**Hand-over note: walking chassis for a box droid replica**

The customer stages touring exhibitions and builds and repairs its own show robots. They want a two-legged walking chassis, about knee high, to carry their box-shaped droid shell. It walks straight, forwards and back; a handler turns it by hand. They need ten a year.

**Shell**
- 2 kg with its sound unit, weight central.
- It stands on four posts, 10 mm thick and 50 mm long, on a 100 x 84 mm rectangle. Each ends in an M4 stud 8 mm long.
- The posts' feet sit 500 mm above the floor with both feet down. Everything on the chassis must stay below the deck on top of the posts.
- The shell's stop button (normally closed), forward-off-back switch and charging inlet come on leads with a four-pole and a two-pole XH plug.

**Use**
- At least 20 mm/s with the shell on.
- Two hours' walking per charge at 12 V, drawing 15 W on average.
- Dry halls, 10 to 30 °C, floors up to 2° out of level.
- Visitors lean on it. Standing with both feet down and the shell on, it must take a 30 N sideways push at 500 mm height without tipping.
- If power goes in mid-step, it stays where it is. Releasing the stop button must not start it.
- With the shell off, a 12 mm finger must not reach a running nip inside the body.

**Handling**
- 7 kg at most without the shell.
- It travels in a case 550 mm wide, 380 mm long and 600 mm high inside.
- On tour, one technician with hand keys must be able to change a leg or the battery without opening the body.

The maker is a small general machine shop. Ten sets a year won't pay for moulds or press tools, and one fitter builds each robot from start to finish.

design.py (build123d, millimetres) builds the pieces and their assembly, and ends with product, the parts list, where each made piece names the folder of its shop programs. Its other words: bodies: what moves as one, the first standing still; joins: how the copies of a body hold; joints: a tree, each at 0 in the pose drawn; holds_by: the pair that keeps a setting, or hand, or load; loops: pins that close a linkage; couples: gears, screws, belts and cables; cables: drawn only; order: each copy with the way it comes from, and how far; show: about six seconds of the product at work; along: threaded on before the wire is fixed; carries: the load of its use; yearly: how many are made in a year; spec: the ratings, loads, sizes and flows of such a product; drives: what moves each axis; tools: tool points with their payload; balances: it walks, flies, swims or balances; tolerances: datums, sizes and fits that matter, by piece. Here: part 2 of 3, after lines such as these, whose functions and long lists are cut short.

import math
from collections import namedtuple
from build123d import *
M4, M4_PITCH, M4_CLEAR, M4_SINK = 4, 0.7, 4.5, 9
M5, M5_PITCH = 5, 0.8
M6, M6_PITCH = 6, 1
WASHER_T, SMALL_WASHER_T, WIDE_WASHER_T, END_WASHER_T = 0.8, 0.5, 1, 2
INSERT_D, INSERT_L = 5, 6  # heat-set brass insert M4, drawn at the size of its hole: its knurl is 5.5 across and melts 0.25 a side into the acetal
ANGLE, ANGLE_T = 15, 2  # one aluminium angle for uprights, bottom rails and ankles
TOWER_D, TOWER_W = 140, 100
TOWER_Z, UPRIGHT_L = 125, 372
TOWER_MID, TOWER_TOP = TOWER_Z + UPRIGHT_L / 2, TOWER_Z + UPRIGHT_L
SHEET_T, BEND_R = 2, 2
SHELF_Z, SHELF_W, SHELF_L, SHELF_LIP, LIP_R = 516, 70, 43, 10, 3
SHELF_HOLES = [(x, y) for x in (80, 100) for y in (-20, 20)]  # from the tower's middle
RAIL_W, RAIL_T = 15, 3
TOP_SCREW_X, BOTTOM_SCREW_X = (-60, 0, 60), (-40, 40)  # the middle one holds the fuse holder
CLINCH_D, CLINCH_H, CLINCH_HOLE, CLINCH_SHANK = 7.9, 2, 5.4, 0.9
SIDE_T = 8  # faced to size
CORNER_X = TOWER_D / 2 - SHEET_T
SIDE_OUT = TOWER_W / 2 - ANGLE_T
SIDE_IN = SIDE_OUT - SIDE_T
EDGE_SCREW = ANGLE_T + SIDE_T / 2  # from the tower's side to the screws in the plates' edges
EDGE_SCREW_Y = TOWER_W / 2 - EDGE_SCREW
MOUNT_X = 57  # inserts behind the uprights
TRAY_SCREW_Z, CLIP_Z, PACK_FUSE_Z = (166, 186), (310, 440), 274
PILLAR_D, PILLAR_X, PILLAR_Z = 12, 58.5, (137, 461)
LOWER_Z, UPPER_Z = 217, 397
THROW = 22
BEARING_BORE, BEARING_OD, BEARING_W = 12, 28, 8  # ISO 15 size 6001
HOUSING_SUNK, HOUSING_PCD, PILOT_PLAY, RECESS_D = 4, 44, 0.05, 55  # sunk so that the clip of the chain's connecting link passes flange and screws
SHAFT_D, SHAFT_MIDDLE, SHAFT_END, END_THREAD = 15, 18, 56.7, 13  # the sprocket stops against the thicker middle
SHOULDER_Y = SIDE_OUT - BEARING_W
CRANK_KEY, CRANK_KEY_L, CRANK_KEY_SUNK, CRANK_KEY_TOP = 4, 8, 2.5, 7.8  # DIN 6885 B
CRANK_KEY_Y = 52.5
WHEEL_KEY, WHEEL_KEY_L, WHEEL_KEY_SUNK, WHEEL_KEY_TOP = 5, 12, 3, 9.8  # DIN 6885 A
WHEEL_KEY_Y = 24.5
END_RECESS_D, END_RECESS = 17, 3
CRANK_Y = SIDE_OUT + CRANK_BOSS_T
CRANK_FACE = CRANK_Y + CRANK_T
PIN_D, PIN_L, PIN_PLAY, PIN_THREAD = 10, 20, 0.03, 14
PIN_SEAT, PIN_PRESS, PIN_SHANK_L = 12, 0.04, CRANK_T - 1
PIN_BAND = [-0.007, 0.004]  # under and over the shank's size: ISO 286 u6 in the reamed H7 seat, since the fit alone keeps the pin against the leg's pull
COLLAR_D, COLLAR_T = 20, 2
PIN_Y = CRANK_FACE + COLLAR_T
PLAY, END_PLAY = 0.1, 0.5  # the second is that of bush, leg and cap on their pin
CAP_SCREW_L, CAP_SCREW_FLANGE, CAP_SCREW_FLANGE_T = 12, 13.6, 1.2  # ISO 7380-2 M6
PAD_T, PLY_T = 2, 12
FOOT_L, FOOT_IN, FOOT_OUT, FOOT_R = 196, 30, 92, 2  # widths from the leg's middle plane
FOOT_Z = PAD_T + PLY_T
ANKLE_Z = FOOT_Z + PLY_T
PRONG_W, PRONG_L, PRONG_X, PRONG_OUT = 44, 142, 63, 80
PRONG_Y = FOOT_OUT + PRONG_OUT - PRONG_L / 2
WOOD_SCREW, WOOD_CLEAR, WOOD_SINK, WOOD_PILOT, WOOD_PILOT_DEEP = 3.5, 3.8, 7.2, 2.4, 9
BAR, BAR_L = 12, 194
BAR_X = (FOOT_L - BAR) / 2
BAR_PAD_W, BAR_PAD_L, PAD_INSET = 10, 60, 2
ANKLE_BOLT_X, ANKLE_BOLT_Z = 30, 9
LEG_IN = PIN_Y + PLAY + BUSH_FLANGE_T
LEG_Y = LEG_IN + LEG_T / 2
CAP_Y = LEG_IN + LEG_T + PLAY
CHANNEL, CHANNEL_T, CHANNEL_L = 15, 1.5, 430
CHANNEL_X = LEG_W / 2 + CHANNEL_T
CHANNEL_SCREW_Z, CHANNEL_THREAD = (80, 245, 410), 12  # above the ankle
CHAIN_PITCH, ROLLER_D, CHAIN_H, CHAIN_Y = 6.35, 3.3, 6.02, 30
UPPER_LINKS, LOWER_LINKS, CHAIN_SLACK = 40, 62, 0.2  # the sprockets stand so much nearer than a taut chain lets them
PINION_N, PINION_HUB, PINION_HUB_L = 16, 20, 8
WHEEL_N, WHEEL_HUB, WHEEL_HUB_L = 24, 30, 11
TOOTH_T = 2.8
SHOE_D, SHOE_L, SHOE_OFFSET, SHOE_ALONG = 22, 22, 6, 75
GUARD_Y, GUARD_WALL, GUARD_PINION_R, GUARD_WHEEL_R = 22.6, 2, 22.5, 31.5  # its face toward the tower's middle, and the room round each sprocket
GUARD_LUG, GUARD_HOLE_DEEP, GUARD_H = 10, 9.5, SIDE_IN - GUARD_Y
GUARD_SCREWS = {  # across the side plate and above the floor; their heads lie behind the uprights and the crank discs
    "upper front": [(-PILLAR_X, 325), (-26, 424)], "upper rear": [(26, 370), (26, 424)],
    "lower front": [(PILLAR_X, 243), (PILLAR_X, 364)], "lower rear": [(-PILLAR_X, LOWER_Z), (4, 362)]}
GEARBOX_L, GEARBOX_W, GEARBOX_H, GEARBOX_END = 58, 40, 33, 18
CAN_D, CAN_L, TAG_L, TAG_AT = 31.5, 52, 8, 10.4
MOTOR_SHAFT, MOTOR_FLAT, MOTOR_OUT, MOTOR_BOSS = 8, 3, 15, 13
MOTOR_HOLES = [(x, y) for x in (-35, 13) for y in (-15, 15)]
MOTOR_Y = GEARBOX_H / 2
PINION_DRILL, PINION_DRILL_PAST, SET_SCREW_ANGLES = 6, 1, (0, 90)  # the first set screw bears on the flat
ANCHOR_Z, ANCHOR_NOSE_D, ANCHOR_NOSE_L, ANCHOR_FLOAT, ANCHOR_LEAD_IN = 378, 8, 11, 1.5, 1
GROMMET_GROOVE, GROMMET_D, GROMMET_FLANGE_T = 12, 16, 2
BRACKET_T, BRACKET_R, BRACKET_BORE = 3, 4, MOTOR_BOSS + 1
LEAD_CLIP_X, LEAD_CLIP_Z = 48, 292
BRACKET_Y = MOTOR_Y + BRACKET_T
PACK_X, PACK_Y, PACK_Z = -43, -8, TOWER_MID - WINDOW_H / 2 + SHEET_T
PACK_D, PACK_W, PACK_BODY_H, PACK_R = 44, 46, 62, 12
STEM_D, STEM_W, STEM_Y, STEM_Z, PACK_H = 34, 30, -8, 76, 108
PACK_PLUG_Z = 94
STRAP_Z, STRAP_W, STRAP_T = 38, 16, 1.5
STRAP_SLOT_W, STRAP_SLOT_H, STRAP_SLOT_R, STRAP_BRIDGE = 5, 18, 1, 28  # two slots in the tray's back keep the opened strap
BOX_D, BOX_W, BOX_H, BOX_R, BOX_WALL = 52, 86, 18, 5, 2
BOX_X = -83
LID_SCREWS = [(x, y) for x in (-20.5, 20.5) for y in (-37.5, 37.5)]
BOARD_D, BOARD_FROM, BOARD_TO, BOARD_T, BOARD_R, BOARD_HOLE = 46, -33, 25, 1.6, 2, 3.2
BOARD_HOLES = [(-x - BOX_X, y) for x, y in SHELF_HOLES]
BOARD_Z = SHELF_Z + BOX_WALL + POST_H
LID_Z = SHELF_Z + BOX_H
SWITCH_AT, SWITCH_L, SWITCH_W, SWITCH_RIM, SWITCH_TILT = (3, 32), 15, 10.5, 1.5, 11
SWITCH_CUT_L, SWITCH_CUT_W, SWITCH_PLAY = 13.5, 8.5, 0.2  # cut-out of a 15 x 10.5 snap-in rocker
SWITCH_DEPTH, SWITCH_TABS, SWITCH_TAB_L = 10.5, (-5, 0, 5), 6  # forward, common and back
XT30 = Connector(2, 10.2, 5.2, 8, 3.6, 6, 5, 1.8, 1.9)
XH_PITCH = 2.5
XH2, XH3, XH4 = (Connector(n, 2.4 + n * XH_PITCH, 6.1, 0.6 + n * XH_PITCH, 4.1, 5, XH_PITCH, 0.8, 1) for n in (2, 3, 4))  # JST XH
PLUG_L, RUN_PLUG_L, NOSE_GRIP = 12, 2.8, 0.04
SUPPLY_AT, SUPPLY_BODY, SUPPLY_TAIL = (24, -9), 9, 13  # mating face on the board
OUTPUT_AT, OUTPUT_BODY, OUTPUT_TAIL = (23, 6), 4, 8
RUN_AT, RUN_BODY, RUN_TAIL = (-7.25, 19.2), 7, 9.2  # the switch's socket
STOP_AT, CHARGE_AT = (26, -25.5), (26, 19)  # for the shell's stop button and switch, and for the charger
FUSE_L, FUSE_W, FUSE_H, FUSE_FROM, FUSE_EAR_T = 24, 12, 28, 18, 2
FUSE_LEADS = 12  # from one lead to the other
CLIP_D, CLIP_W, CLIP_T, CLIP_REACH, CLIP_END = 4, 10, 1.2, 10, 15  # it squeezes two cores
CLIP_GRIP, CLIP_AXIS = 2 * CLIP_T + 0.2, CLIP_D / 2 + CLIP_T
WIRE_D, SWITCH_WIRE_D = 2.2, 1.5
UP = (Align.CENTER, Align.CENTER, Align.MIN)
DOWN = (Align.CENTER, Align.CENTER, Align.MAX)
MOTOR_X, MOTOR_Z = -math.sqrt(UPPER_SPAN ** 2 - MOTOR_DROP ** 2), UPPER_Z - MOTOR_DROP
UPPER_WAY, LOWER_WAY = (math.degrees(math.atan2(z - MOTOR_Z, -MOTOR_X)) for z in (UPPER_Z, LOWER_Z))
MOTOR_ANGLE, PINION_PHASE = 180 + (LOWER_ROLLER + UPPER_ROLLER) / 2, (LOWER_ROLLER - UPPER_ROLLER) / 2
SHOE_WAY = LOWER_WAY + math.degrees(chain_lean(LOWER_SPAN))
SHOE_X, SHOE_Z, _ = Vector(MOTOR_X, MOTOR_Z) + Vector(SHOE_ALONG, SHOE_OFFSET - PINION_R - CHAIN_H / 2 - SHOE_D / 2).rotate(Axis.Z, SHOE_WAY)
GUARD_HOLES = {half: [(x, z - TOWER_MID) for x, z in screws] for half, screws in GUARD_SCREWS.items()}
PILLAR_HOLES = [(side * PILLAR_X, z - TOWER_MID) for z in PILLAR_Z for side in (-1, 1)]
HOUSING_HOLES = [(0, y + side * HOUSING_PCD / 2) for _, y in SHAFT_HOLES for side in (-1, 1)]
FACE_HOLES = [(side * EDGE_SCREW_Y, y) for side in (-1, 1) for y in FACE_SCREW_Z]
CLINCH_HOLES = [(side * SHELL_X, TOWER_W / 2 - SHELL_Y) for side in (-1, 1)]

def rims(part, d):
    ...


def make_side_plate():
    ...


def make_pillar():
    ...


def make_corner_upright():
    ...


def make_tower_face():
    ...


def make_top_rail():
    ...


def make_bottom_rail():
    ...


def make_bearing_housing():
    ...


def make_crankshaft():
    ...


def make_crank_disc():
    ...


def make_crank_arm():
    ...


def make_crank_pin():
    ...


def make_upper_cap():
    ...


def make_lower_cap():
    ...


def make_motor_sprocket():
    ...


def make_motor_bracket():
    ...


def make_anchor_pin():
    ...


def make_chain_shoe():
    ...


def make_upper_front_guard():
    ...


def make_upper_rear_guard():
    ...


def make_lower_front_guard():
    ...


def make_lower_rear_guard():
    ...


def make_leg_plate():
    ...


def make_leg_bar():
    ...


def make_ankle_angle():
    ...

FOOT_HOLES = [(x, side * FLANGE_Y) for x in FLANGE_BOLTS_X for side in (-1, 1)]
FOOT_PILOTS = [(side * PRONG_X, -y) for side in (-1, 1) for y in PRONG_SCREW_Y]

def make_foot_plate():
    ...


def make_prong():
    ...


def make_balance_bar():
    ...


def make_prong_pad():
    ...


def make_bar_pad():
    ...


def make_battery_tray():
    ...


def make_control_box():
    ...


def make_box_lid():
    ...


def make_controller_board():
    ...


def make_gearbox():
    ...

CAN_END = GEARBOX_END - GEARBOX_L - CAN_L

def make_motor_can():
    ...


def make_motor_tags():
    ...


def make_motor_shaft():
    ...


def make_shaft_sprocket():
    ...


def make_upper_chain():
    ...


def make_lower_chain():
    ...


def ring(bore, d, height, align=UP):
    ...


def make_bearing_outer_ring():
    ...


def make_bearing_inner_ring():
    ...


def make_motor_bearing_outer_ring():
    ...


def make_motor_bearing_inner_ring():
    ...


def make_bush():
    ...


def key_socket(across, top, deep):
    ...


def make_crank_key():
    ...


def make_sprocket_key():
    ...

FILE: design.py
def make_torque_bush():
    with BuildPart() as grommet:
        with Locations((0, 0, GROMMET_FLANGE_T / 2), (0, 0, -BRACKET_T - GROMMET_FLANGE_T / 2)):
            Cylinder(GROMMET_D / 2, GROMMET_FLANGE_T)
        fillet(grommet.edges(), 0.4 * GROMMET_FLANGE_T)
        Cylinder(GROMMET_GROOVE / 2, BRACKET_T, align=DOWN)
        Hole(ANCHOR_NOSE_D / 2)
        fillet(rims(grommet, ANCHOR_NOSE_D), 0.2 * GROMMET_FLANGE_T)
    return grommet.part


def button_screw(d, length):
    """ISO 7380."""
    head, high = 1.9 * d, 0.55 * d
    with BuildPart() as screw:
        with BuildSketch(Plane.XZ):
            with BuildLine():
                Polyline((0.39 * d, high), (0, high), (0, -length), (0.39 * d, -length), (d / 2, 0.12 * d - length), (d / 2, 0), (head / 2, 0), (head / 2, 0.15 * high))
                RadiusArc((head / 2, 0.15 * high), (0.39 * d, high), -1.1 * d)
            make_face()
        revolve(axis=Axis.Z)
        key_socket({3: 2, 4: 2.5, 5: 3, 6: 4}[d], high, 0.33 * d)
    return screw.part


def make_cap_screw():
    with BuildPart() as screw:
        add(button_screw(M6, CAP_SCREW_L))
        add(ring(M6, CAP_SCREW_FLANGE, CAP_SCREW_FLANGE_T))
    return screw.part


def make_shell_nut():
    with BuildPart() as clinch:
        Cylinder(CLINCH_D / 2, CLINCH_H, align=UP)
        Cylinder(CLINCH_HOLE / 2, CLINCH_SHANK, align=DOWN)
        Hole(M4 / 2)
    return clinch.part


def sunk_screw(d, length, head, point, key):
    with BuildPart() as screw:
        with BuildSketch(Plane.XZ):
            Polygon((0, 0), (0, -length), (0.4 * d if point < d else 0.15, -length), (d / 2, point - length), (d / 2, (d - head) / 2), (head / 2, 0), align=None)
        revolve(axis=Axis.Z)
        key_socket(key, 0, 1.5)
    return screw.part


def make_lid_screw():
    with BuildPart() as screw:
        with BuildSketch(Plane.XZ):
            Polygon((0, 1.8), (0, -9.5), (0.2, -9.5), (1.1, -7.7), (1.1, 0), (2.1, 0), (2.1, 1.1), (1.4, 1.8), align=None)
        revolve(axis=Axis.Z)
        with Locations((0, 0, 1.8)):
            Box(2, 0.5, 2, mode=Mode.SUBTRACT)
            Box(0.5, 2, 2, mode=Mode.SUBTRACT)
    return screw.part


def set_screw(length):
    with BuildPart() as screw:
        Cylinder(M4 / 2, length, align=DOWN)
        chamfer(rims(screw, M4)[0], 0.45)
        key_socket(2, 0, 2)
    return screw.part


def nut(d, across, hexagon, height):
    with BuildPart() as part:
        with BuildSketch():
            RegularPolygon(across / 2, 6, major_radius=False)
        extrude(amount=hexagon)
        Cylinder(0.47 * across, height, align=UP)
        Hole(d / 2)
    return part.part


def nose_section(kind, tight=0):
    """Two bevelled edges let a plug in one way only."""
    with BuildSketch() as nose:
        Rectangle(kind.nose_w - tight, kind.nose_h - tight)
        chamfer(nose.vertices().group_by(Axis.Y)[-1], 1)
    return nose.sketch


def connector(kind, length, shrouded, tail=0):
    """One half of a pair, mating toward +x at x = 0; on a board each pole has a bent tail."""
    with BuildPart() as half:
        Box(length, kind.w, kind.h, align=(Align.MAX, Align.CENTER, Align.CENTER))
        if shrouded:
            extrude(Plane.YZ * nose_section(kind, NOSE_GRIP), amount=-kind.nose_l, mode=Mode.SUBTRACT)
        else:
            extrude(Plane.YZ * nose_section(kind), amount=kind.nose_l)
        if tail:
            with Locations((-tail, 0, 0)), GridLocations(0, kind.pitch, 1, kind.poles):
                Box(tail - length, kind.pole, kind.pole, align=(Align.MIN, Align.CENTER, Align.CENTER))
                with Locations((0, 0, 0.4 * kind.pole)):
                    Cylinder(kind.pole / 2 - 0.02, kind.h + 1, align=DOWN)
    return half.part


def make_battery():
    with BuildPart() as pack:
        with BuildSketch():
            RectangleRounded(PACK_D, PACK_W, PACK_R)
        extrude(amount=PACK_BODY_H)
        with BuildSketch(Plane.XY.offset(PACK_BODY_H)):
            RectangleRounded(PACK_D, PACK_W, PACK_R)
        with BuildSketch(Plane.XY.offset(STEM_Z)):
            with Locations((0, STEM_Y)):
                RectangleRounded(STEM_D, STEM_W, 0.8 * PACK_R)
        loft()
        extrude(pack.faces().sort_by(Axis.Z)[-1], amount=PACK_H - STEM_Z)
        fillet(pack.edges().group_by(Axis.Z)[0] + pack.edges().group_by(Axis.Z)[-1], 3)
        extrude(Plane.YZ.offset(STEM_D / 2) * Pos(STEM_Y, PACK_PLUG_Z) * nose_section(XT30), amount=XT30.nose_l)
    return pack.part


def make_battery_strap():
    corner = Vector(PACK_D / 2 - PACK_R, PACK_W / 2 - PACK_R)
    to_bridge = Vector(PACK_D / 2 + SHEET_T, STRAP_BRIDGE / 2) - corner
    x, y, _ = corner + to_bridge.normalized().rotate(Axis.Z, math.degrees(math.acos(PACK_R / to_bridge.length))) * PACK_R
    with BuildPart() as strap:
        with BuildSketch() as band:  # round the pack, through both slots, and behind the bridge between them
            RectangleRounded(PACK_D, PACK_W, PACK_R)
            Polygon((x, -y), (PACK_D / 2 + SHEET_T, -STRAP_BRIDGE / 2), (PACK_D / 2 + SHEET_T, STRAP_BRIDGE / 2), (x, y), align=None)
            inside = band.sketch
            offset(amount=STRAP_T)
            add(inside, mode=Mode.SUBTRACT)
        extrude(amount=STRAP_W)
    return strap.part


def make_fuse_holder():
    with BuildPart() as holder:
        with BuildSketch():
            SlotCenterPoint((-FUSE_FROM / 2, 0), (0, 0), FUSE_W)
            Circle(M4_CLEAR / 2, mode=Mode.SUBTRACT)
        extrude(amount=FUSE_EAR_T)
        with Locations((-FUSE_FROM - FUSE_L / 2, 0, 0)):
            Box(FUSE_L, FUSE_W, FUSE_H / 2, align=UP)
            Box(FUSE_L - 2, FUSE_W - 2, FUSE_H, align=UP)  # the cap over the fuse
        fillet(holder.edges().group_by(Axis.Z)[-1], 2)
    return holder.part


def make_cable_clip():
    loop, bend = (CLIP_D + CLIP_T) / 2, 1 + CLIP_T / 2
    upper = CLIP_GRIP - CLIP_T / 2
    fall = math.degrees(math.asin((CLIP_AXIS - upper - bend) / (loop + bend)))
    neck = (loop + bend) * math.cos(math.radians(fall))
    with BuildPart() as clip:
        with BuildLine(Plane.XZ) as path:
            Line((CLIP_END, CLIP_T / 2), (0, CLIP_T / 2))
            CenterArc((0, CLIP_AXIS), loop, -90, -270 - fall)
            CenterArc((neck, upper + bend), bend, 180 - fall, 90 + fall)
            Line((neck, upper), (CLIP_END, upper))
        with BuildSketch(Plane((CLIP_END, 0, CLIP_T / 2), x_dir=(0, 1, 0), z_dir=(-1, 0, 0))):
            Rectangle(CLIP_W, CLIP_T)
        sweep(path=path.line)
        with Locations((CLIP_REACH, 0)):
            Hole(2.2)
        fillet(clip.edges().filter_by(Axis.Z).group_by(Axis.X)[-1], 0.4 * CLIP_W)
    return clip.part


def make_switch_housing():
    end = SWITCH_CUT_L / 2 - SWITCH_PLAY
    with BuildPart() as housing:
        with BuildSketch():
            RectangleRounded(SWITCH_L, SWITCH_W, 1)
        extrude(amount=SWITCH_RIM)
        chamfer(housing.edges().group_by(Axis.Z)[-1], 0.5)
        Box(SWITCH_CUT_L - 0.3, SWITCH_CUT_W - 0.3, SWITCH_DEPTH, align=DOWN)
        with BuildSketch(Plane.XZ):  # the wedges that snap in behind the lid
            Polygon((end, -0.8), (end + 0.75, -2.4), (end, -6.8), align=None)
            mirror(about=Plane.YZ)
        extrude(amount=1.9, both=True)
        with Locations((0, 0, -4)):
            Box(SWITCH_CUT_L - 2.3, SWITCH_CUT_W - 1.7, SWITCH_L, align=UP, mode=Mode.SUBTRACT)
        with Locations((0, 0, SWITCH_RIM / 2)):
            Cylinder(0.65, SWITCH_CUT_W - 0.8, rotation=(90, 0, 0), mode=Mode.SUBTRACT)
        with Locations(*[(x, 0, -SWITCH_DEPTH) for x in SWITCH_TABS]):
            Box(0.8, 2.8, SWITCH_TAB_L, align=DOWN)
    return housing.part


def make_switch_rocker():
    r, dip = SWITCH_CUT_L / 2 - 1.3, SWITCH_RIM / 2 + 0.3
    tip = dip + r * math.tan(math.radians(SWITCH_TILT))
    with BuildPart() as rocker:
        with BuildSketch(Plane.XZ):  # level in the middle, where it is switched off
            with Locations((0, SWITCH_RIM / 2)):
                Circle(r)
                Polygon((0, dip), (-r, tip), (-r, -2), (r, -2), (r, tip), align=None, mode=Mode.INTERSECT)
        extrude(amount=SWITCH_CUT_W / 2 - 1, both=True)
        with Locations((0, 0, SWITCH_RIM / 2)):
            Cylinder(0.6, SWITCH_CUT_W - 0.9, rotation=(90, 0, 0))
    return rocker.part


# Places

def outward(x, y, z):
    """On the left side, y from the middle, with its own z pointing away from the tower."""
    return Location(Plane((x, -y, z), x_dir=(1, 0, 0), z_dir=(0, -1, 0)))


def inward(x, y, z):
    return Location(Plane((x, -y, z), x_dir=(1, 0, 0), z_dir=(0, 1, 0)))


def forward(x, y, z):
    return Location(Plane((x, y, z), x_dir=(0, -1, 0), z_dir=(-1, 0, 0)))


HALF_TURN, FLIP = Rot(0, 0, 180), Rot(180, 0, 0)
RADIAL = Location(Plane((0, 0, 0), x_dir=(0, 0, 1), z_dir=(1, 0, 0)))


def both(*places):
    return [*places, *(HALF_TURN * place for place in places)]


if __name__ == "__main__":
    shafts_z, sides = (LOWER_Z, UPPER_Z), (-1, 1)
    shafts = [HALF_TURN * outward(0, 0, LOWER_Z), outward(0, 0, UPPER_Z)]
    wheels = [shaft * Pos(0, 0, CHAIN_Y) * FLIP for shaft in shafts]
    motor = HALF_TURN * outward(-MOTOR_X, MOTOR_Y, MOTOR_Z)
    rotor = outward(MOTOR_X, 0, MOTOR_Z) * Rot(0, 0, MOTOR_ANGLE)
    pinions = [rotor * Pos(0, 0, -CHAIN_Y), rotor * Pos(0, 0, CHAIN_Y) * FLIP]
    bracket = outward(MOTOR_X, -BRACKET_Y, MOTOR_Z)
    motor_bearings = [outward(MOTOR_X, SIDE_IN, MOTOR_Z), HALF_TURN * outward(-MOTOR_X, SIDE_IN, MOTOR_Z)]
    shoe, lead_clip = outward(SHOE_X, -SIDE_IN, SHOE_Z), outward(LEAD_CLIP_X, -MOTOR_Y, LEAD_CLIP_Z) * HALF_TURN
    shoe_screw = shoe * Pos(0, 0, -SIDE_T) * FLIP
    wall_clips = [inward(MOUNT_X, SIDE_IN, z) for z in CLIP_Z]
    tray_screws = [inward(-MOUNT_X, SIDE_IN, z) for z in TRAY_SCREW_Z]
    pack_fuse, anchor = inward(MOUNT_X, SIDE_IN, PACK_FUSE_Z), outward(PILLAR_X, -SIDE_IN, ANCHOR_Z)
    upper_case, lower_case = both(outward(0, GUARD_Y, TOWER_MID))
    guard_lugs = [(upper_case if half.startswith("upper") else lower_case) * Pos(x, y, GUARD_H) for half, holes in GUARD_HOLES.items() for x, y in holes]
    foot = Pos(THROW, -LEG_Y, 0)
    box, board, lid = (Pos(BOX_X, 0, z) for z in (SHELF_Z, BOARD_Z, LID_Z))
    supply, output = (board * Pos(x, y, BOARD_T + XT30.h / 2) for x, y in (SUPPLY_AT, OUTPUT_AT))
    run = board * Pos(*RUN_AT, BOARD_T + XH3.h / 2) * Rot(0, 0, 90)
    stop, charge = (board * Pos(x, y, BOARD_T + XH4.h / 2) for x, y in (STOP_AT, CHARGE_AT))
    switch = lid * Pos(*SWITCH_AT, BOX_WALL) * Rot(0, 0, 90)
    pack = Pos(PACK_X, PACK_Y, PACK_Z)
    shelf_clip = Pos(*SHELF_HOLES[1], SHELF_Z)
    top_rails = both(Pos(0, -TOWER_W / 2, TOWER_TOP))
    fuse = top_rails[1] * Pos(TOP_SCREW_X[1], EDGE_SCREW, RAIL_T)

    side_plate, corner_upright, face, top_rail, bottom_rail = make_side_plate(), make_corner_upright(), make_tower_face(), make_top_rail(), make_bottom_rail()
    housing, crankshaft, crank_disc, crank_arm = make_bearing_housing(), make_crankshaft(), make_crank_disc(), make_crank_arm()
    upper_cap, lower_cap, leg_plate, leg_bar, ankle_angle = make_upper_cap(), make_lower_cap(), make_leg_plate(), make_leg_bar(), make_ankle_angle()
    foot_plate, prong, balance_bar, prong_pad, bar_pad = make_foot_plate(), make_prong(), make_balance_bar(), make_prong_pad(), make_bar_pad()
    outer_ring, inner_ring = make_bearing_outer_ring(), make_bearing_inner_ring()
    motor_outer_ring, motor_inner_ring = make_motor_bearing_outer_ring(), make_motor_bearing_inner_ring()
    pillar, cap_screw, shell_nut = make_pillar(), make_cap_screw(), make_shell_nut()
    motor_sprocket, shaft_sprocket, crank_key, sprocket_key = make_motor_sprocket(), make_shaft_sprocket(), make_crank_key(), make_sprocket_key()
    bush, crank_pin, fuse_holder, cable_clip, lid_screw = make_bush(), make_crank_pin(), make_fuse_holder(), make_cable_clip(), make_lid_screw()
    m4 = {length: button_screw(M4, length) for length in (8, 10, 12, 16, 22, 25, 30)}
    end_screw, board_screw = button_screw(M5, 12), button_screw(3, 16)
    housing_screw, pillar_screw = (sunk_screw(M4, length, 8.96, 0.4, 2.5) for length in (10, 16))
    wood_screw = sunk_screw(WOOD_SCREW, 20, 7, 4.2, 2)
    long_set_screw, short_set_screw = set_screw(6), set_screw(5)
    m4_nut, m3_nut = nut(M4, 7, 3.2, 5), nut(3, 5.5, 2.4, 4)
    washer, wide_washer = ring(4.3, 9, WASHER_T), ring(4.3, 12, WIDE_WASHER_T)
    end_washer = ring(5.3, 15, END_WASHER_T)
    insert = ring(M4, INSERT_D, INSERT_L, DOWN)
    shrouded_plug = connector(XT30, PLUG_L, True)

    assembly = Compound(children=[
        *[p * side_plate for p in both(outward(0, SIDE_IN, TOWER_MID))],  # Side plate
        *[p * insert for p in [*tray_screws, *wall_clips, pack_fuse, shoe * Pos(0, 0, SHOE_L), *guard_lugs]],  # Insert
        *[outward(x, 0, TOWER_MID + y) * pillar for x, y in PILLAR_HOLES],  # Pillar
        *[p * pillar_screw for p in both(*[outward(x, SIDE_OUT, TOWER_MID + y) for x, y in PILLAR_HOLES])],  # Pillar screw
        *[p * corner_upright for p in both(Pos(-CORNER_X, -TOWER_W / 2, TOWER_MID), Pos(-CORNER_X, TOWER_W / 2, TOWER_MID) * FLIP)],  # Corner upright
        *[p * face for p in both(forward(-CORNER_X, 0, TOWER_MID))],  # Tower face
        *[p * m4[16] for p in both(*[forward(-TOWER_D / 2, y, TOWER_MID + z) for y, z in FACE_HOLES])],  # Face screw
        *[p * top_rail for p in top_rails],  # Top rail
        *[p * Pos(x, EDGE_SCREW, RAIL_T) * m4[16] for p in top_rails for x in TOP_SCREW_X[::2]],  # Top rail screw
        *[p * Pos(x, y) * FLIP * shell_nut for p in top_rails for x, y in CLINCH_HOLES],  # Shell nut
        *[p * bottom_rail for p in both(Pos(0, -TOWER_W / 2, TOWER_Z))],  # Bottom rail
        *[p * m4[12] for p in both(*[Pos(x, -EDGE_SCREW_Y, TOWER_Z) * FLIP for x in BOTTOM_SCREW_X])],  # Bottom rail screw
        *[p * housing for p in both(*[outward(0, SIDE_IN + HOUSING_SUNK, z) for z in shafts_z])],  # Bearing housing
        *[p * housing_screw for p in both(*[outward(x, SIDE_OUT, TOWER_MID + y) for x, y in HOUSING_HOLES])],  # Housing screw
        *[p * outer_ring for p in both(*[outward(0, SHOULDER_Y, z) for z in shafts_z])],  # Bearing outer ring
        *[p * inner_ring for p in both(*[outward(0, SHOULDER_Y, z) for z in shafts_z])],  # Bearing inner ring

        *[p * crankshaft for p in shafts],  # Crankshaft
        *[p * Pos(SHAFT_D / 2 - WHEEL_KEY_SUNK, 0, WHEEL_KEY_Y) * RADIAL * sprocket_key for p in shafts],  # Sprocket key
        *[p * shaft_sprocket for p in wheels],  # Shaft sprocket
        *[p * Pos(SHAFT_D / 2 - WHEEL_KEY_SUNK + WHEEL_KEY + 5, 0, (TOOTH_T + WHEEL_HUB_L) / 2) * RADIAL * short_set_screw for p in wheels],  # Shaft set screw
        *[p * crank_key for p in both(*[outward(BEARING_BORE / 2 - CRANK_KEY_SUNK, CRANK_KEY_Y, z) * RADIAL for z in shafts_z])],  # Crank key
        *[p * crank_arm for p in both(outward(0, CRANK_Y, LOWER_Z))],  # Crank arm
        *[p * crank_disc for p in both(outward(0, CRANK_Y, UPPER_Z))],  # Crank disc
        *[p * end_washer for p in both(*[outward(0, CRANK_FACE - END_RECESS, z) for z in shafts_z])],  # End washer
        *[p * end_screw for p in both(*[outward(0, CRANK_FACE - END_RECESS + END_WASHER_T, z) for z in shafts_z])],  # End screw
        *[p * crank_pin for p in both(*[outward(THROW, PIN_Y, z) for z in shafts_z])],  # Crank pin
        *[p * bush for p in both(*[inward(THROW, LEG_IN, z) for z in shafts_z])],  # Bush
        *[p * lower_cap for p in both(outward(THROW, CAP_Y, LOWER_Z))],  # Lower cap
        *[p * upper_cap for p in both(outward(THROW, CAP_Y, UPPER_Z))],  # Upper cap
        *[p * cap_screw for p in both(*[outward(THROW, PIN_Y + PIN_L, z) for z in shafts_z])],  # Cap screw

        bracket * make_motor_bracket(),  # Motor bracket-1
        motor * make_gearbox(),  # Gearbox-1
        motor * make_motor_can(),  # Motor can-1
        motor * make_motor_tags(),  # Motor tags-1
        rotor * Pos(0, 0, -MOTOR_Y) * FLIP * make_motor_shaft(),  # Motor shaft-1
        *[motor * Pos(x, y, BRACKET_T) * m4[8] for x, y in MOTOR_HOLES],  # Motor screw
        *[p * motor_sprocket for p in pinions],  # Motor sprocket
        *[p * Rot(0, 0, angle) * Pos(r + 6, 0, (TOOTH_T + PINION_HUB_L) / 2) * RADIAL * long_set_screw for p in pinions for angle, r in zip(SET_SCREW_ANGLES, (MOTOR_FLAT, MOTOR_SHAFT / 2))],  # Motor set screw
        *[p * motor_outer_ring for p in motor_bearings],  # Motor bearing outer ring
        *[p * motor_inner_ring for p in motor_bearings],  # Motor bearing inner ring
        anchor * make_anchor_pin(),  # Anchor pin-1
        anchor * Pos(0, 0, -SIDE_T) * FLIP * pillar_screw,  # Anchor screw-1
        outward(PILLAR_X, -MOTOR_Y, ANCHOR_Z) * make_torque_bush(),  # Torque bush-1
        shoe * Rot(0, 0, SHOE_WAY + 90) * make_chain_shoe(),  # Chain shoe-1
        shoe_screw * wide_washer,  # Shoe washer-1
        shoe_screw * Pos(0, 0, WIDE_WASHER_T) * m4[30],  # Shoe screw-1
        outward(MOTOR_X, -CHAIN_Y, MOTOR_Z) * Rot(0, 0, LOWER_WAY) * make_lower_chain(),  # Lower chain-1
        outward(MOTOR_X, CHAIN_Y, MOTOR_Z) * Rot(0, 0, UPPER_WAY) * make_upper_chain(),  # Upper chain-1
        upper_case * make_upper_front_guard(),  # Upper front guard-1
        upper_case * make_upper_rear_guard(),  # Upper rear guard-1
        lower_case * make_lower_front_guard(),  # Lower front guard-1
        lower_case * make_lower_rear_guard(),  # Lower rear guard-1
        *[p * Pos(0, 0, SIDE_T) * pillar_screw for p in guard_lugs],  # Guard screw

        *[p * leg_plate for p in both(outward(THROW, LEG_IN, ANKLE_Z))],  # Leg plate
        *[p * leg_bar for p in both(*[foot * Pos(s * CHANNEL_X, 0, ANKLE_Z) * Rot(0, 0, s * 90) for s in sides])],  # Leg bar
        *[p * m4[12] for p in both(*[foot * Pos(s * CHANNEL_X, 0, ANKLE_Z + z) * Rot(0, s * 90, 0) for s in sides for z in CHANNEL_SCREW_Z])],  # Leg bar screw
        *[p * ankle_angle for p in both(*[foot * turn for turn in both(Pos(0, CHANNEL / 2, ANKLE_Z))])],  # Ankle angle
        *[p * m4[25] for p in both(*[foot * outward(s * ANKLE_BOLT_X, CHANNEL / 2 + ANGLE_T, ANKLE_Z + ANKLE_BOLT_Z) for s in sides])],  # Ankle bolt
        *[p * m4_nut for p in both(*[foot * inward(s * ANKLE_BOLT_X, -CHANNEL / 2 - ANGLE_T, ANKLE_Z + ANKLE_BOLT_Z) for s in sides])],  # Ankle nut
        *[p * foot_plate for p in both(foot * Pos(0, 0, FOOT_Z))],  # Foot plate
        *[p * m4[22] for p in both(*[foot * Pos(x, y, ANKLE_Z + ANGLE_T) for x, y in FOOT_HOLES])],  # Foot bolt
        *[p * wide_washer for p in both(*[foot * Pos(x, y, FOOT_Z) * FLIP for x, y in FOOT_HOLES[2:6]])],  # Foot washer
        *[p * m4_nut for p in both(*[foot * Pos(x, y, FOOT_Z - WIDE_WASHER_T) * FLIP for x, y in FOOT_HOLES[2:6]])],  # Foot nut
        *[p * balance_bar for p in both(*[foot * Pos(s * BAR_X, 0, PAD_T) for s in sides])],  # Balance bar
        *[p * prong for p in both(*[foot * Pos(s * PRONG_X, -PRONG_Y, PAD_T) for s in sides])],  # Prong
        *[p * wood_screw for p in both(*[foot * Pos(x, y, PAD_T + PLAY) * FLIP for x, y in FOOT_PILOTS])],  # Prong screw
        *[p * prong_pad for p in both(*[foot * Pos(s * PRONG_X, -PRONG_Y, 0) for s in sides])],  # Prong pad

        *[p * bar_pad for p in both(*[foot * Pos(s * BAR_X, BAR_L - FOOT_OUT - BAR_PAD_L / 2 - 1, 0) for s in sides])],  # Bar pad

        pack * Pos(0, 0, -SHEET_T) * make_battery_tray(),  # Battery tray-1
        *[p * Pos(0, 0, SHEET_T) * washer for p in tray_screws],  # Tray washer
        *[p * Pos(0, 0, SHEET_T + WASHER_T) * m4[10] for p in tray_screws],  # Tray screw
        pack * make_battery(),  # Battery-1
        pack * Pos(0, 0, STRAP_Z) * make_battery_strap(),  # Battery strap-1
        *[p * shrouded_plug for p in (pack * Pos(STEM_D / 2, STEM_Y, PACK_PLUG_Z) * HALF_TURN, output * HALF_TURN)],  # Shrouded plug
        *[p * Pos(-CLIP_REACH, 0, 0) * cable_clip for p in [*wall_clips, lead_clip, shelf_clip * Rot(0, 0, -90)]],  # Cable clip
        *[p * Pos(0, 0, CLIP_GRIP) * washer for p in [*wall_clips, lead_clip]],  # Clip washer
        *[p * Pos(0, 0, CLIP_GRIP + WASHER_T) * m4[10] for p in wall_clips],  # Clip screw
        lead_clip * Pos(0, 0, -BRACKET_T) * FLIP * m4[12],  # Clip bolt-1
        lead_clip * Pos(0, 0, CLIP_GRIP + WASHER_T) * m4_nut,  # Clip nut-1
        shelf_clip * Pos(0, 0, CLIP_GRIP) * ring(3.2, 7, SMALL_WASHER_T),  # Shelf washer-1
        shelf_clip * Pos(0, 0, CLIP_GRIP + SMALL_WASHER_T) * button_screw(3, 10),  # Shelf bolt-1
        pack_fuse * fuse_holder,  # Pack fuse holder-1
        pack_fuse * Pos(0, 0, FUSE_EAR_T) * m4[8],  # Pack fuse screw-1
        fuse * fuse_holder,  # Fuse holder-1
        fuse * Pos(0, 0, FUSE_EAR_T) * m4[16],  # Fuse screw-1
        box * make_control_box(),  # Control box-1
        board * make_controller_board(),  # Controller board-1
        supply * connector(XT30, SUPPLY_BODY, True, SUPPLY_TAIL),  # Supply socket-1
        output * connector(XT30, OUTPUT_BODY, False, OUTPUT_TAIL),  # Motor socket-1
        run * connector(XH3, RUN_BODY, True, RUN_TAIL),  # Switch socket-1
        stop * connector(XH4, RUN_BODY, True, RUN_TAIL),  # Stop socket-1
        charge * connector(XH2, RUN_BODY, True, RUN_TAIL),  # Charge socket-1
        supply * HALF_TURN * connector(XT30, PLUG_L, False),  # Supply plug-1
        run * HALF_TURN * connector(XH3, RUN_PLUG_L, False),  # Switch plug-1
        stop * HALF_TURN * connector(XH4, RUN_PLUG_L, False),  # Stop plug-1
        *[board * Pos(x, y, BOARD_T) * board_screw for x, y in BOARD_HOLES],  # Box bolt
        *[p * Pos(0, 0, -SHEET_T) * FLIP * m3_nut for p in [box * Pos(x, y) for x, y in BOARD_HOLES] + [shelf_clip]],  # Shelf nut
        lid * make_box_lid(),  # Box lid-1
        *[lid * Pos(x, y, BOX_WALL) * lid_screw for x, y in LID_SCREWS],  # Lid screw
        switch * make_switch_housing(),  # Switch housing-1
        switch * make_switch_rocker(),  # Switch rocker-1
    ])


def named(piece, *numbers):
    return [f"{piece}-{n}" for n in numbers]


def of_side(piece, each, side):
    """The copies on the left (0) or the right (1) side."""
    return named(piece, *range(side * each + 1, (side + 1) * each + 1))


def made(piece, material, finish):
    return {piece: {"folder": piece.lower().replace(" ", "_"), "material": material, "finish": finish}}


def unit(name, material, finish, grams, *threads, **more):
    return {"bought": name, "material": material, "finish": finish, "grams": grams, **({"threads": list(threads)} if threads else {}), **more}


def thread(male, d, pitch, start, end):
    return {"male": male, "d": d, "pitch": pitch, "from": list(start), "to": list(end)}


def put(copies, way=None, travel=40):
    return {"put": [copies] if isinstance(copies, str) else copies, **({"from": list(way), "travel": travel} if way else {})}


ABOVE, BELOW, AHEAD, BEHIND, LEFT, RIGHT = (0, 0, 1), (0, 0, -1), (-1, 0, 0), (1, 0, 0), (0, -1, 0), (0, 1, 0)
SIDE_NAME, OUTSIDE, INSIDE, PIN_SIDE, OFF_SIDE = ("left", "right"), (LEFT, RIGHT), (RIGHT, LEFT), (BEHIND, AHEAD), (AHEAD, BEHIND)


def set_screw_way(angle):
    return math.cos(math.radians(MOTOR_ANGLE + angle)), 0, math.sin(math.radians(MOTOR_ANGLE + angle))


def wall_steps(side):
    inserts = [put(named("Insert", 1, 2, 3, 4, 5), RIGHT)] if side == 0 else []
    return [put(f"Side plate-{side + 1}"), *inserts, put(of_side("Bearing housing", 2, side), INSIDE[side]), put(of_side("Housing screw", 4, side), OUTSIDE[side]),
            *[put([f"Bearing outer ring-{n}", f"Bearing inner ring-{n}"], OUTSIDE[side]) for n in (2 * side + 1, 2 * side + 2)],
            put([f"Motor bearing outer ring-{side + 1}", f"Motor bearing inner ring-{side + 1}"], INSIDE[side]),
            put(f"Bottom rail-{side + 1}", BELOW), put(of_side("Bottom rail screw", 2, side), BELOW)]


def pressed(group, piece, inserted, way):
    """A group of one piece and what is pressed into it."""
    return {"group": group, "steps": [put(piece), put(inserted, way)]}


GUARDS = [(f"{half.capitalize()} guard-1", named("Insert", 7 + 2 * k, 8 + 2 * k)) for k, half in enumerate(GUARD_SCREWS)]


def guard_steps(k):
    """The first two halves lie on the left side plate, the others on the right."""
    (guard, inserts), way, group = GUARDS[k], OUTSIDE[k // 2], f"{list(GUARD_SCREWS)[k]} guard"
    return [pressed(group, guard, inserts, way), put(f"@{group}", (AHEAD, BEHIND)[k % 2], 120), put(of_side("Guard screw", 2, k), way)]


def shaft_steps(n, wheel_side):
    return [put(f"Crankshaft-{n}"), put(f"Sprocket key-{n}", PIN_SIDE[wheel_side]), put(f"Shaft sprocket-{n}", OUTSIDE[wheel_side], 60), put(f"Shaft set screw-{n}", PIN_SIDE[wheel_side])]


def leg_steps(side):
    bars, screws, angles = of_side("Leg bar", 2, side), of_side("Leg bar screw", 6, side), of_side("Ankle angle", 2, side)
    return [put(f"Leg plate-{side + 1}"), put(f"Bush-{2 * side + 1}", INSIDE[side]),
            put(bars[0], OFF_SIDE[side]), put(screws[:3], OFF_SIDE[side]), put(bars[1], PIN_SIDE[side]), put(screws[3:], PIN_SIDE[side]),
            put(angles[0], INSIDE[side]), put(angles[1], OUTSIDE[side]), put(of_side("Ankle bolt", 2, side), OUTSIDE[side]), put(of_side("Ankle nut", 2, side), INSIDE[side]),
            put(f"Foot plate-{side + 1}", BELOW), put(of_side("Balance bar", 2, side), BELOW), put(of_side("Foot bolt", 8, side), ABOVE),
            *[put(of_side(piece, each, side), BELOW) for piece, each in (("Foot washer", 4), ("Foot nut", 4), ("Prong", 2), ("Prong screw", 4), ("Prong pad", 2), ("Bar pad", 2))]]


def hanging_steps(side):
    n, way = side + 1, OUTSIDE[side]
    cranks = [(f"{SIDE_NAME[side]} {crank.lower()}", f"{crank}-{n}", pin) for crank, pin in zip(("Crank arm", "Crank disc"), of_side("Crank pin", 2, side))]
    return [put(of_side("Crank key", 2, side), PIN_SIDE[side], 6),
            *[step for group, crank, pin in cranks for step in (pressed(group, crank, pin, way), put(f"@{group}", way))],
            *[put(of_side(piece, 2, side), way) for piece in ("End washer", "End screw")], put(f"Bush-{2 * n}", way),
            {"group": f"{SIDE_NAME[side]} leg", "steps": leg_steps(side)}, put(f"@{SIDE_NAME[side]} leg", way, 320),
            put([f"Lower cap-{n}", f"Upper cap-{n}"], way), put(of_side("Cap screw", 2, side), way)]


def copies(steps):
    return [copy for step in steps for copy in (copies(step["steps"]) if "group" in step else step["put"]) if not copy.startswith("@")]


def crank_body(n, crank, cap_name):
    return [*(f"{piece}-{n}" for piece in ("Crankshaft", "Sprocket key", "Shaft sprocket", "Shaft set screw")), *named(crank, 1, 2), *named(cap_name, 1, 2),
            *(copy for piece in ("Bearing inner ring", "Crank key", "End washer", "End screw", "Crank pin", "Cap screw") for copy in named(piece, n, n + 2))]


def wire(colour, first, points, last, d=WIRE_D):
    """A core on the tower that leaves its first point along first and meets its last point along last."""
    ways = [first, *(tuple((Vector(c) - Vector(b)).normalized() + (Vector(b) - Vector(a)).normalized()) for a, b, c in zip(points, points[1:], points[2:])), last]
    return {"d": d, "finish": f"{colour} plastic", "through": [["tower", list(p), list(w)] for p, w in zip(points, ways)]}


PLUG_Z = BOARD_Z + BOARD_T + XT30.h / 2
FUSE_X, FUSE_Y, FUSE_Z = FUSE_FROM + FUSE_L / 2, EDGE_SCREW_Y - FUSE_W / 2, TOWER_TOP + RAIL_T + FUSE_H / 4


PACK_FUSE_X, PACK_FUSE_Y = MOUNT_X - FUSE_X, FUSE_H / 4 - SIDE_IN


def pack_end(s):
    """Where a core leaves the battery's plug; s picks the core."""
    return PACK_X + STEM_D / 2 + PLUG_L, PACK_Y + STEM_Y + s * XT30.pitch / 2, PACK_Z + PACK_PLUG_Z


def pack_fuse_end(s):
    return PACK_FUSE_X + s * FUSE_LEADS / 2, PACK_FUSE_Y, PACK_FUSE_Z + FUSE_W / 2


def battery_run(s):
    """Up the left side plate, outside the chain's case, through both clips."""
    x, y = MOUNT_X - CLIP_REACH - s * WIRE_D / 2, CLIP_AXIS - SIDE_IN
    return [(x, y, z + end) for z in CLIP_Z for end in (-CLIP_W / 2, 0, CLIP_W)]


def supply_end(s):
    return BOX_X + SUPPLY_AT[0] + PLUG_L, SUPPLY_AT[1] + s * XT30.pitch / 2, PLUG_Z


def motor_run(s):
    """From the box over the rear shelf, in a loop behind the tower, in at the rear window, and up through a clip to the motor."""
    x, y = SHELF_HOLES[1][0], SHELF_HOLES[1][1] + CLIP_REACH
    loop = [(30, 24, 526), *[(x + end, y, SHELF_Z + CLIP_AXIS) for end in (-CLIP_W / 2, CLIP_W / 2)], (110, 30, 531), (136, 24, 526), (165, 14, 503), (192, 5, 466), (200, 0, 420), (182, 0, 376), (138, 4, 340)]
    x, y, tag = LEAD_CLIP_X + CLIP_REACH, MOTOR_Y - CLIP_AXIS, (MOTOR_X - CAN_END + TAG_L - 2, MOTOR_Y - GEARBOX_H / 2, MOTOR_Z + s * TAG_AT)
    rise = [(96, 10, 276), (70, y, 260), *[(x, y, LEAD_CLIP_Z + end) for end in (-1.5 * CLIP_W, -CLIP_W / 2, CLIP_W / 2)]]
    ends = [(tag[0], 2, 318), tag] if s < 0 else [(64, 5, 318), (64, 5, 340), tag]
    return [(BOX_X + OUTPUT_AT[0] + PLUG_L, OUTPUT_AT[1] + s * XT30.pitch / 2, PLUG_Z), *[(a, b + s * WIRE_D / 2, c) for a, b, c in loop],
            *[(a + s * WIRE_D / 2, b + s * WIRE_D / 2 * (a > x), c) for a, b, c in rise], *ends]


def switch_run(k):
    """From a tab of the switch, in a loop that lets the lid lift, to its plug."""
    (x, y), a, b = SWITCH_AT, RUN_AT[0] + (k - 1) * XH_PITCH, RUN_AT[1] + RUN_PLUG_L
    tab = (x, y + SWITCH_TABS[k], LID_Z + BOX_WALL - SWITCH_DEPTH - SWITCH_TAB_L / 2)
    loop = [(a + 2, 32 + 2.5 * k, 521), (a - 1, 35 + 2 * k, 526.5), (a, 30 + k, 531)]
    return wire("red", AHEAD, [(BOX_X + p, q, r) for p, q, r in (tab, *loop, (a, b, BOARD_Z + BOARD_T + XH3.h / 2))], LEFT, SWITCH_WIRE_D)


def stop_link():
    """The loop of wire between the stop plug's poles 3 and 4."""
    x, y, z = BOX_X + STOP_AT[0] + RUN_PLUG_L, STOP_AT[1] + XH_PITCH, BOARD_Z + BOARD_T + XH4.h / 2
    return wire("red", BEHIND, [(x + a, y + b, z) for a, b in ((0, -XH_PITCH / 2), (13, -5), (18, 0), (13, 5), (0, XH_PITCH / 2))], AHEAD, SWITCH_WIRE_D)


SOCKETS = ["Supply socket-1", "Motor socket-1", "Switch socket-1", "Stop socket-1", "Charge socket-1"]
ORDER = [
    *wall_steps(1),
    put([*named("Pillar", 1, 2, 3, 4), "Anchor pin-1"], LEFT), put([*of_side("Pillar screw", 4, 1), "Anchor screw-1"], RIGHT),
    {"group": "motor", "steps": [
        put("Motor bracket-1"), put("Torque bush-1", BEHIND), put(["Gearbox-1", "Motor can-1", "Motor tags-1", "Motor shaft-1"], LEFT, 60), put(named("Motor screw", 1, 2, 3, 4), RIGHT),
        put("Motor sprocket-1", RIGHT), put("Motor sprocket-2", LEFT), put(named("Motor set screw", 1, 3), set_screw_way(0)),
        put("Motor set screw-2", set_screw_way(SET_SCREW_ANGLES[1])), put("Motor set screw-4", set_screw_way(-SET_SCREW_ANGLES[1])),
        put("Clip bolt-1", RIGHT), put("Cable clip-3", LEFT), put("Clip washer-3", LEFT), put("Clip nut-1", LEFT)]},
    put("@motor", LEFT, 80),  # journal and bush slide on; nothing clamps the motor, and the two bearings alone set its axis
    {"group": "lower shaft", "steps": shaft_steps(1, 1)}, put("@lower shaft", LEFT, 120),
    {"group": "upper shaft", "steps": shaft_steps(2, 0)}, put("@upper shaft", LEFT, 120),
    {"put": ["Lower chain-1"], "in_place": "wound"}, {"put": ["Upper chain-1"], "in_place": "wound"},  # each is laid on and closed by its connecting link, with the clip toward the side plate
    {"group": "left wall", "steps": [
        *wall_steps(0), put("Battery tray-1", RIGHT), put(named("Tray washer", 1, 2), RIGHT, 70), put(named("Tray screw", 1, 2), RIGHT, 70),
        *[put(f"{piece}-1", RIGHT) for piece in ("Pack fuse holder", "Pack fuse screw", "Cable clip", "Clip washer", "Clip screw")]]},
    put("@left wall", LEFT, 90), put(of_side("Pillar screw", 4, 0), LEFT),
    *[step for k in range(len(GUARDS)) for step in guard_steps(k)],
    *[put(f"{piece}-2", RIGHT) for piece in ("Cable clip", "Clip washer", "Clip screw")],
    pressed("shoe", "Chain shoe-1", "Insert-6", LEFT), {"put": ["@shoe"], "path": [[0, -SHOE_L, 0], [-TOWER_D / 2, 0, 0]]},
    put("Shoe washer-1", RIGHT), put("Shoe screw-1", RIGHT),  # the long chain is tensioned here, with all bearings in place
    *[step for end, way in enumerate((AHEAD, BEHIND)) for step in (put(of_side("Corner upright", 2, end), way), put(f"Tower face-{end + 1}", way), put(of_side("Face screw", 8, end), way))],
    *[step for side, name in enumerate(SIDE_NAME) for step in (pressed(f"{name} rail", f"Top rail-{side + 1}", of_side("Shell nut", 2, side), BELOW), put(f"@{name} rail", ABOVE))],
    put(named("Top rail screw", 1, 2, 3, 4), ABOVE), put("Fuse holder-1", ABOVE), put("Fuse screw-1", ABOVE),
    put("Cable clip-4", ABOVE), put("Shelf washer-1", ABOVE), put("Shelf bolt-1", ABOVE), put("Control box-1", ABOVE),
    {"group": "board", "steps": [put("Controller board-1"), put(SOCKETS, ABOVE)]}, put("@board", ABOVE),
    put(named("Box bolt", 1, 2, 3, 4), ABOVE), put(named("Shelf nut", 1, 2, 3, 4, 5), BELOW), {"put": ["Switch plug-1"], "path": [[0, XH3.nose_l + 1, 0], [0, 0, BOX_H]]},
    {"group": "lid", "steps": [put("Box lid-1"), put(["Switch housing-1", "Switch rocker-1"], ABOVE)]}, put("@lid", ABOVE),
    put(named("Lid screw", 1, 2, 3, 4), ABOVE), put(["Supply plug-1", "Shrouded plug-2", "Stop plug-1"], BEHIND),
    *hanging_steps(1), *hanging_steps(0),
    put("Battery-1", AHEAD, 70), {"put": ["Battery strap-1"], "in_place": "tied"}, put("Shrouded plug-1", BEHIND, 100),
]

BODIES = {
    "right leg": copies(leg_steps(1)),
    "lower crank": crank_body(1, "Crank arm", "Lower cap"),
    "upper crank": crank_body(2, "Crank disc", "Upper cap") + named("Bush", 2, 4),
    "motor shaft": ["Motor shaft-1", *named("Motor sprocket", 1, 2), *named("Motor set screw", 1, 2, 3, 4), *named("Motor bearing inner ring", 1, 2)],
    "left leg": copies(leg_steps(0)),
    "switch rocker": ["Switch rocker-1"],
}

MOTOR = "worm gear motor 12 V 30 rpm, 1.8 N m, 58 x 40, two 8 mm shafts"
SWITCH = "rectangular rocker switch 15 x 10.5, cut-out 13.5 x 8.5, 1-pole changeover, momentary (on)-off-(on), 3 A"
ALUMINIUM, SECTION, SHEET, ACETAL = "aluminium 6061-T6", "aluminium 6063-T6", "aluminium 5052-H32", "acetal (POM)"
RATIO = WHEEL_N / PINION_N
PLUGGED = [("Shrouded plug-1", "Battery-1"), ("Shrouded plug-2", "Motor socket-1"), ("Supply plug-1", "Supply socket-1"), ("Switch plug-1", "Switch socket-1"), ("Stop plug-1", "Stop socket-1")]
LOCKED = [*zip(named("End screw", 1, 2, 3, 4), named("Crankshaft", 1, 2, 1, 2)),
          *zip(named("Cap screw", 1, 2, 3, 4), named("Crank pin", 1, 2, 3, 4)),
          *zip(named("Pillar screw", *range(1, 9)), named("Pillar", 1, 2, 3, 4, 2, 1, 4, 3)),
          *zip(named("Shaft set screw", 1, 2), named("Shaft sprocket", 1, 2)),
          *zip(named("Motor set screw", 1, 2, 3, 4), named("Motor sprocket", 1, 1, 2, 2)),
          *[(screw, "Gearbox-1") for screw in named("Motor screw", 1, 2, 3, 4)],
          ("Anchor screw-1", "Anchor pin-1"),
          *zip(named("Housing screw", *range(1, 9)), named("Bearing housing", 1, 1, 2, 2, 3, 3, 4, 4)),
          *zip(named("Foot bolt", 1, 2, 7, 8, 9, 10, 15, 16), named("Balance bar", 1, 1, 2, 2, 3, 3, 4, 4))]

product = {
    "name": "Walking box droid chassis",
    "yearly": 10,
    "pieces": {
        **made("Side plate", ACETAL, "black plastic"),
        **made("Corner upright", SECTION, "aluminium"),
        **made("Tower face", SHEET, "aluminium"),
        **made("Top rail", SECTION, "aluminium"),
        **made("Bottom rail", SECTION, "aluminium"),
        **made("Bearing housing", ALUMINIUM, "aluminium"),
        **made("Crankshaft", "steel C45", "blackened steel"),
        **made("Crank disc", ALUMINIUM, "#4a4d4a anodised aluminium"),
        **made("Crank arm", ALUMINIUM, "#1a1a1a anodised aluminium"),
        **made("Upper cap", ACETAL, "#6e706e plastic"),
        **made("Lower cap", ACETAL, "#6e706e plastic"),
        **made("Motor bracket", SHEET, "#1a1a1a anodised aluminium"),
        **made("Chain shoe", ACETAL, "black plastic"),
        **made("Leg plate", ACETAL, "#2a2d2a plastic"),
        **made("Leg bar", SECTION, "aluminium"),
        **made("Ankle angle", SECTION, "aluminium"),
        **made("Foot plate", "plywood", "#2e2e2c paint"),
        **made("Prong", "plywood", "#3c3d3b paint"),
        **made("Balance bar", ALUMINIUM, "aluminium"),
        **made("Prong pad", "rubber", "black rubber"),
        **made("Bar pad", "rubber", "black rubber"),
        **made("Battery tray", SHEET, "aluminium"),
        **made("Control box", "PETG", "black plastic"),
        **made("Box lid", "PETG", "black plastic"),
        **made("Controller board", "FR4", "green plastic"),
        **made("Pillar", ALUMINIUM, "aluminium"),
        **made("Crank pin", "alloy steel 42CrMo4", "blackened steel"),
        **made("Motor sprocket", "steel C45", "blackened steel"),
        **made("Anchor pin", ALUMINIUM, "aluminium"),
        **made("Upper front guard", "PETG", "black plastic"),
        **made("Upper rear guard", "PETG", "black plastic"),
        **made("Lower front guard", "PETG", "black plastic"),
        **made("Lower rear guard", "PETG", "black plastic"),
        "Gearbox": unit(MOTOR, "zinc alloy", "#55585a paint", 230, *[thread(False, M4, M4_PITCH, (x, y, 0), (x, y, -6)) for x, y in MOTOR_HOLES]),
        "Motor can": unit(MOTOR, "nickel steel", "nickel", 160),
        "Motor tags": unit(MOTOR, "brass", "brass", 0.22),
        "Motor shaft": unit(MOTOR, "steel", "steel", 24.6),
        "Shaft sprocket": unit("sprocket 04C-1, 24 teeth, bore 15, keyway 5", "steel C45", "blackened steel", 78,
                               thread(False, M4, M4_PITCH, (WHEEL_HUB / 2, 0, (TOOTH_T + WHEEL_HUB_L) / 2), (WHEEL_KEY_TOP, 0, (TOOTH_T + WHEEL_HUB_L) / 2))),
        "Lower chain": unit(f"roller chain 04C-1, simplex, {LOWER_LINKS} pitches", "steel", "blackened steel", 55),
        "Upper chain": unit(f"roller chain 04C-1, simplex, {UPPER_LINKS} pitches", "steel", "blackened steel", 35),
        "Bearing outer ring": {"bought": "BEARING 6001"},
        "Bearing inner ring": {"bought": "BEARING 6001"},
        "Motor bearing outer ring": {"bought": "BEARING 688"},
        "Motor bearing inner ring": {"bought": "BEARING 688"},
        "Bush": unit("flanged sintered bush 10 x 16 x 10, flange 22 x 3", "sintered bronze SINT-A50, oil-soaked", "bronze", 11.63),
        "Cap screw": unit(f"flanged button head screw ISO 7380-2 M6 x {CAP_SCREW_L}, 10.9", "alloy steel 10.9", "blackened steel", 4.5, thread(True, M6, M6_PITCH, (0, 0, 0), (0, 0, -CAP_SCREW_L))),
        "Crank key": unit("square-ended parallel key DIN6885 B 4 x 4 x 8, steel C45", "steel C45", "bright steel", 1),
        "Sprocket key": unit("parallel key DIN6885 A 5 x 5 x 12, steel C45", "steel C45", "bright steel", 2.14),
        "Torque bush": unit("rubber grommet for a 12 mm hole, 12 x 8, 3 mm panel", "rubber", "black rubber", 1.03, flexible=True),
        "End washer": unit("heavy washer DIN7349 M5, 15 x 2, zinc steel", "mild steel", "zinc steel", 2.43),
        **{piece: unit("large or penny washer ISO7093 M4, 12 x 1, zinc steel", "mild steel", "zinc steel", 0.77) for piece in ("Foot washer", "Shoe washer")},
        "Battery": unit("lithium-ion battery pack 12 V 3 Ah, with protection board, thermistor and XT30 socket", "ABS", "#b0141e plastic", 240),
        "Battery strap": unit("hook-and-loop battery strap 16 x 200", "fabric", "#7a0e16 fabric", 4, flexible=True),
        "Fuse holder": unit("blade fuse holder with cap and mounting ear, 32 V, with 3 A fuse", "PA6", "white plastic", 9),
        "Pack fuse holder": unit("blade fuse holder with cap and mounting ear, 32 V, with 7.5 A fuse", "PA6", "black plastic", 9),
        "Shrouded plug": unit("XT30U-M plug, 2 poles, 15 A", "PA6", "red plastic", 1),
        "Supply plug": unit("XT30U-F plug, 2 poles, 15 A", "PA6", "red plastic", 1),
        "Supply socket": unit("XT30PW-M board socket, 2 poles, 15 A", "PA6", "red plastic", 1),
        "Motor socket": unit("XT30PW-F board socket, 2 poles, 15 A", "PA6", "red plastic", 1),
        **{f"{use} socket": unit(f"JST S{kind.poles}B-XH-A board socket, {kind.poles} poles, 3 A", "PA6", "white plastic", 0.15 * kind.poles) for use, kind in (("Charge", XH2), ("Switch", XH3), ("Stop", XH4))},
        **{f"{use} plug": unit(f"JST XHP-{kind.poles} plug, {kind.poles} poles, 3 A", "PA6", "white plastic", 0.1 * kind.poles) for use, kind in (("Switch", XH3), ("Stop", XH4))},
        "Cable clip": unit("nylon P-clip 4 mm, 10 wide, M4, black", "PA6", "black plastic", 0.55, flexible=True),
        "Switch housing": unit(SWITCH, "PA66", "black plastic", 1.4),
        "Switch rocker": unit(SWITCH, "PA66", "white plastic", 0.5),
        **{piece: {"bought": size, "finish": "zinc steel"} for size, pieces in {
            "ISO7380 M4x8": ["Motor screw", "Pack fuse screw"],
            "ISO7380 M4x10": ["Tray screw", "Clip screw"],
            "ISO7380 M4x12": ["Bottom rail screw", "Leg bar screw", "Clip bolt"],
            "ISO7380 M4x16": ["Face screw", "Top rail screw", "Fuse screw"],
            "ISO7380 M4x22": ["Foot bolt"],
            "ISO7380 M4x25": ["Ankle bolt"],
            "ISO7380 M4x30": ["Shoe screw"],
            "ISO7380 M5x12": ["End screw"],
            "ISO7380 M3x10": ["Shelf bolt"],
            "ISO7380 M3x16": ["Box bolt"],
            "ISO4026 M4x5": ["Shaft set screw"],
            "ISO4026 M4x6": ["Motor set screw"],
            "ISO10511 M4": ["Clip nut", "Ankle nut", "Foot nut"],
            "ISO10511 M3": ["Shelf nut"],
            "ISO7089 M4": ["Tray washer", "Clip washer"],
            "CLINCH M4": ["Shell nut"],
            "ISO7089 M3": ["Shelf washer"],
            "WOOD 3.5x20": ["Prong screw"]}.items() for piece in pieces},
        "Insert": {"bought": f"INSERT M4x{INSERT_L}", "finish": "brass"},
        "Housing screw": {"bought": "ISO10642 M4x10", "finish": "blackened steel"},
        **{piece: {"bought": "ISO10642 M4x16", "finish": "blackened steel"} for piece in ("Pillar screw", "Anchor screw", "Guard screw")},
        "Lid screw": {"bought": "TAPPING 2.2x9.5", "finish": "blackened steel"},
    },
    "bodies": {**BODIES, "tower": [copy for copy in copies(ORDER) if not any(copy in body for body in BODIES.values())]},
    "joins": [
        *[[f"Bearing outer ring-{n}", f"Bearing housing-{n}", "press"] for n in (1, 2, 3, 4)],
        *[[f"Bush-{2 * n - 1}", f"Leg plate-{n}", "press"] for n in (1, 2)],
        *[[f"Motor bearing outer ring-{n}", f"Side plate-{n}", "press"] for n in (1, 2)],
        *[[pin, crank, "press"] for pin, crank in zip(named("Crank pin", 1, 2, 3, 4), ("Crank arm-1", "Crank disc-1", "Crank arm-2", "Crank disc-2"))],
        *[[clinch, rail, "press"] for clinch, rail in zip(named("Shell nut", 1, 2, 3, 4), named("Top rail", 1, 1, 2, 2))],  # self-clinching: the rail's metal flows into an undercut in the shank
        *[[f"Insert-{n}", piece, "press"] for n, piece in enumerate(named("Side plate", 1, 1, 1, 1, 1) + ["Chain shoe-1"], 1)],  # knurled, and melted in with a hot tip
        *[[insert, guard, "press"] for guard, inserts in GUARDS for insert in inserts],  # likewise
        *[[f"{sole}-{n}", f"{piece}-{n}", "glue"] for sole, piece in (("Prong pad", "Prong"), ("Bar pad", "Balance bar")) for n in (1, 2, 3, 4)],
        ["Switch housing-1", "Box lid-1", "snap"],
        *[[socket, "Controller board-1", "solder"] for socket in SOCKETS],
        *[["Battery strap-1", piece, "tie"] for piece in ("Battery-1", "Battery tray-1")],  # it closes on itself by hook and loop
        *[[plug, socket, "press"] for plug, socket in PLUGGED],  # their sprung contacts hold them, and they pull out by hand
        *[[screw, tapped, "glue"] for screw, tapped in LOCKED],  # thread locker, which a key can undo
    ],
    "tolerances": {"Crank pin": {"features": [{"at": [(PIN_SEAT + PIN_PRESS) / 2, 0, -COLLAR_T - PIN_SHANK_L / 2], "size": PIN_BAND, "ra": 0.8}]}},
    "joints": [
        {"name": "right hip", "type": "hinge", "on": "right leg", "moves": "lower crank", "at": [-THROW, LEG_Y, LOWER_Z], "axis": LEFT},
        # The tower turns on the crankshaft about +y, so the crankshaft turns in the tower about -y, as the motor does.
        {"name": "crank", "type": "hinge", "on": "lower crank", "moves": "tower", "at": [0, 0, LOWER_Z], "axis": RIGHT},
        {"name": "upper crank", "type": "hinge", "on": "tower", "moves": "upper crank", "at": [0, 0, UPPER_Z], "axis": LEFT},
        {"name": "motor", "type": "hinge", "on": "tower", "moves": "motor shaft", "at": [MOTOR_X, 0, MOTOR_Z], "axis": LEFT},
        {"name": "left hip", "type": "hinge", "on": "lower crank", "moves": "left leg", "at": [THROW, -LEG_Y, LOWER_Z], "axis": LEFT},
        {"name": "switch", "type": "hinge", "on": "tower", "moves": "switch rocker", "at": [BOX_X + SWITCH_AT[0], SWITCH_AT[1], LID_Z + BOX_WALL + SWITCH_RIM / 2], "axis": AHEAD,
         "range": [-SWITCH_TILT, SWITCH_TILT], "holds_by": ["Switch housing-1", "Switch rocker-1"]},
    ],
    "loops": [
        {"between": ["left leg", "upper crank"], "type": "slot", "at": [THROW, -LEG_Y, UPPER_Z], "axis": LEFT, "along": ABOVE},
        {"between": ["right leg", "upper crank"], "type": "slot", "at": [-THROW, LEG_Y, UPPER_Z], "axis": LEFT, "along": ABOVE},
    ],
    "couples": [
        {"follows": "motor", "drive": "crank", "ratio": RATIO, "between": ["Motor sprocket-1", "Shaft sprocket-1"], "belt": "Lower chain-1"},
        {"follows": "upper crank", "drive": "motor", "ratio": 1 / RATIO, "between": ["Shaft sprocket-2", "Motor sprocket-2"], "belt": "Upper chain-1"},
    ],
    # The motor gives 1.8 N m at 1.2 A, and about twice that at the controller's limit; the chain passes on 97%. The speed is that without load, and a fifth less at the rated torque.
    # The long chain pulls 75 N in walking, 111 at the rated torque and 221 at the peak. The 688 beside it (590 N static) takes 85% of that, the other the rest.
    # The gearbox's bushes feel only the torque arm's reaction, 38 N at the peak, of the 80 that they may take. The brake is only the worm, which locks itself
    "drives": [{"joint": "crank", "by": ["Gearbox-1", "Motor shaft-1"], "rated": 2.6, "peak": 5.2, "speed": 180 / RATIO, "brake": True}],
    # The load is the box shell, which covers the cranks. It brings four M4 posts, 50 high, which lift its deck 10 over the rocker, and an outside panel with stop button, switch and charging inlet.
    "tools": [{"on": "Top rail-1", "at": [0, 0, TOWER_TOP + RAIL_T], "payload_kg": 2}],
    "balances": True,
    "carries": [{"on": named("Top rail", 1, 2), "newtons": 20}],
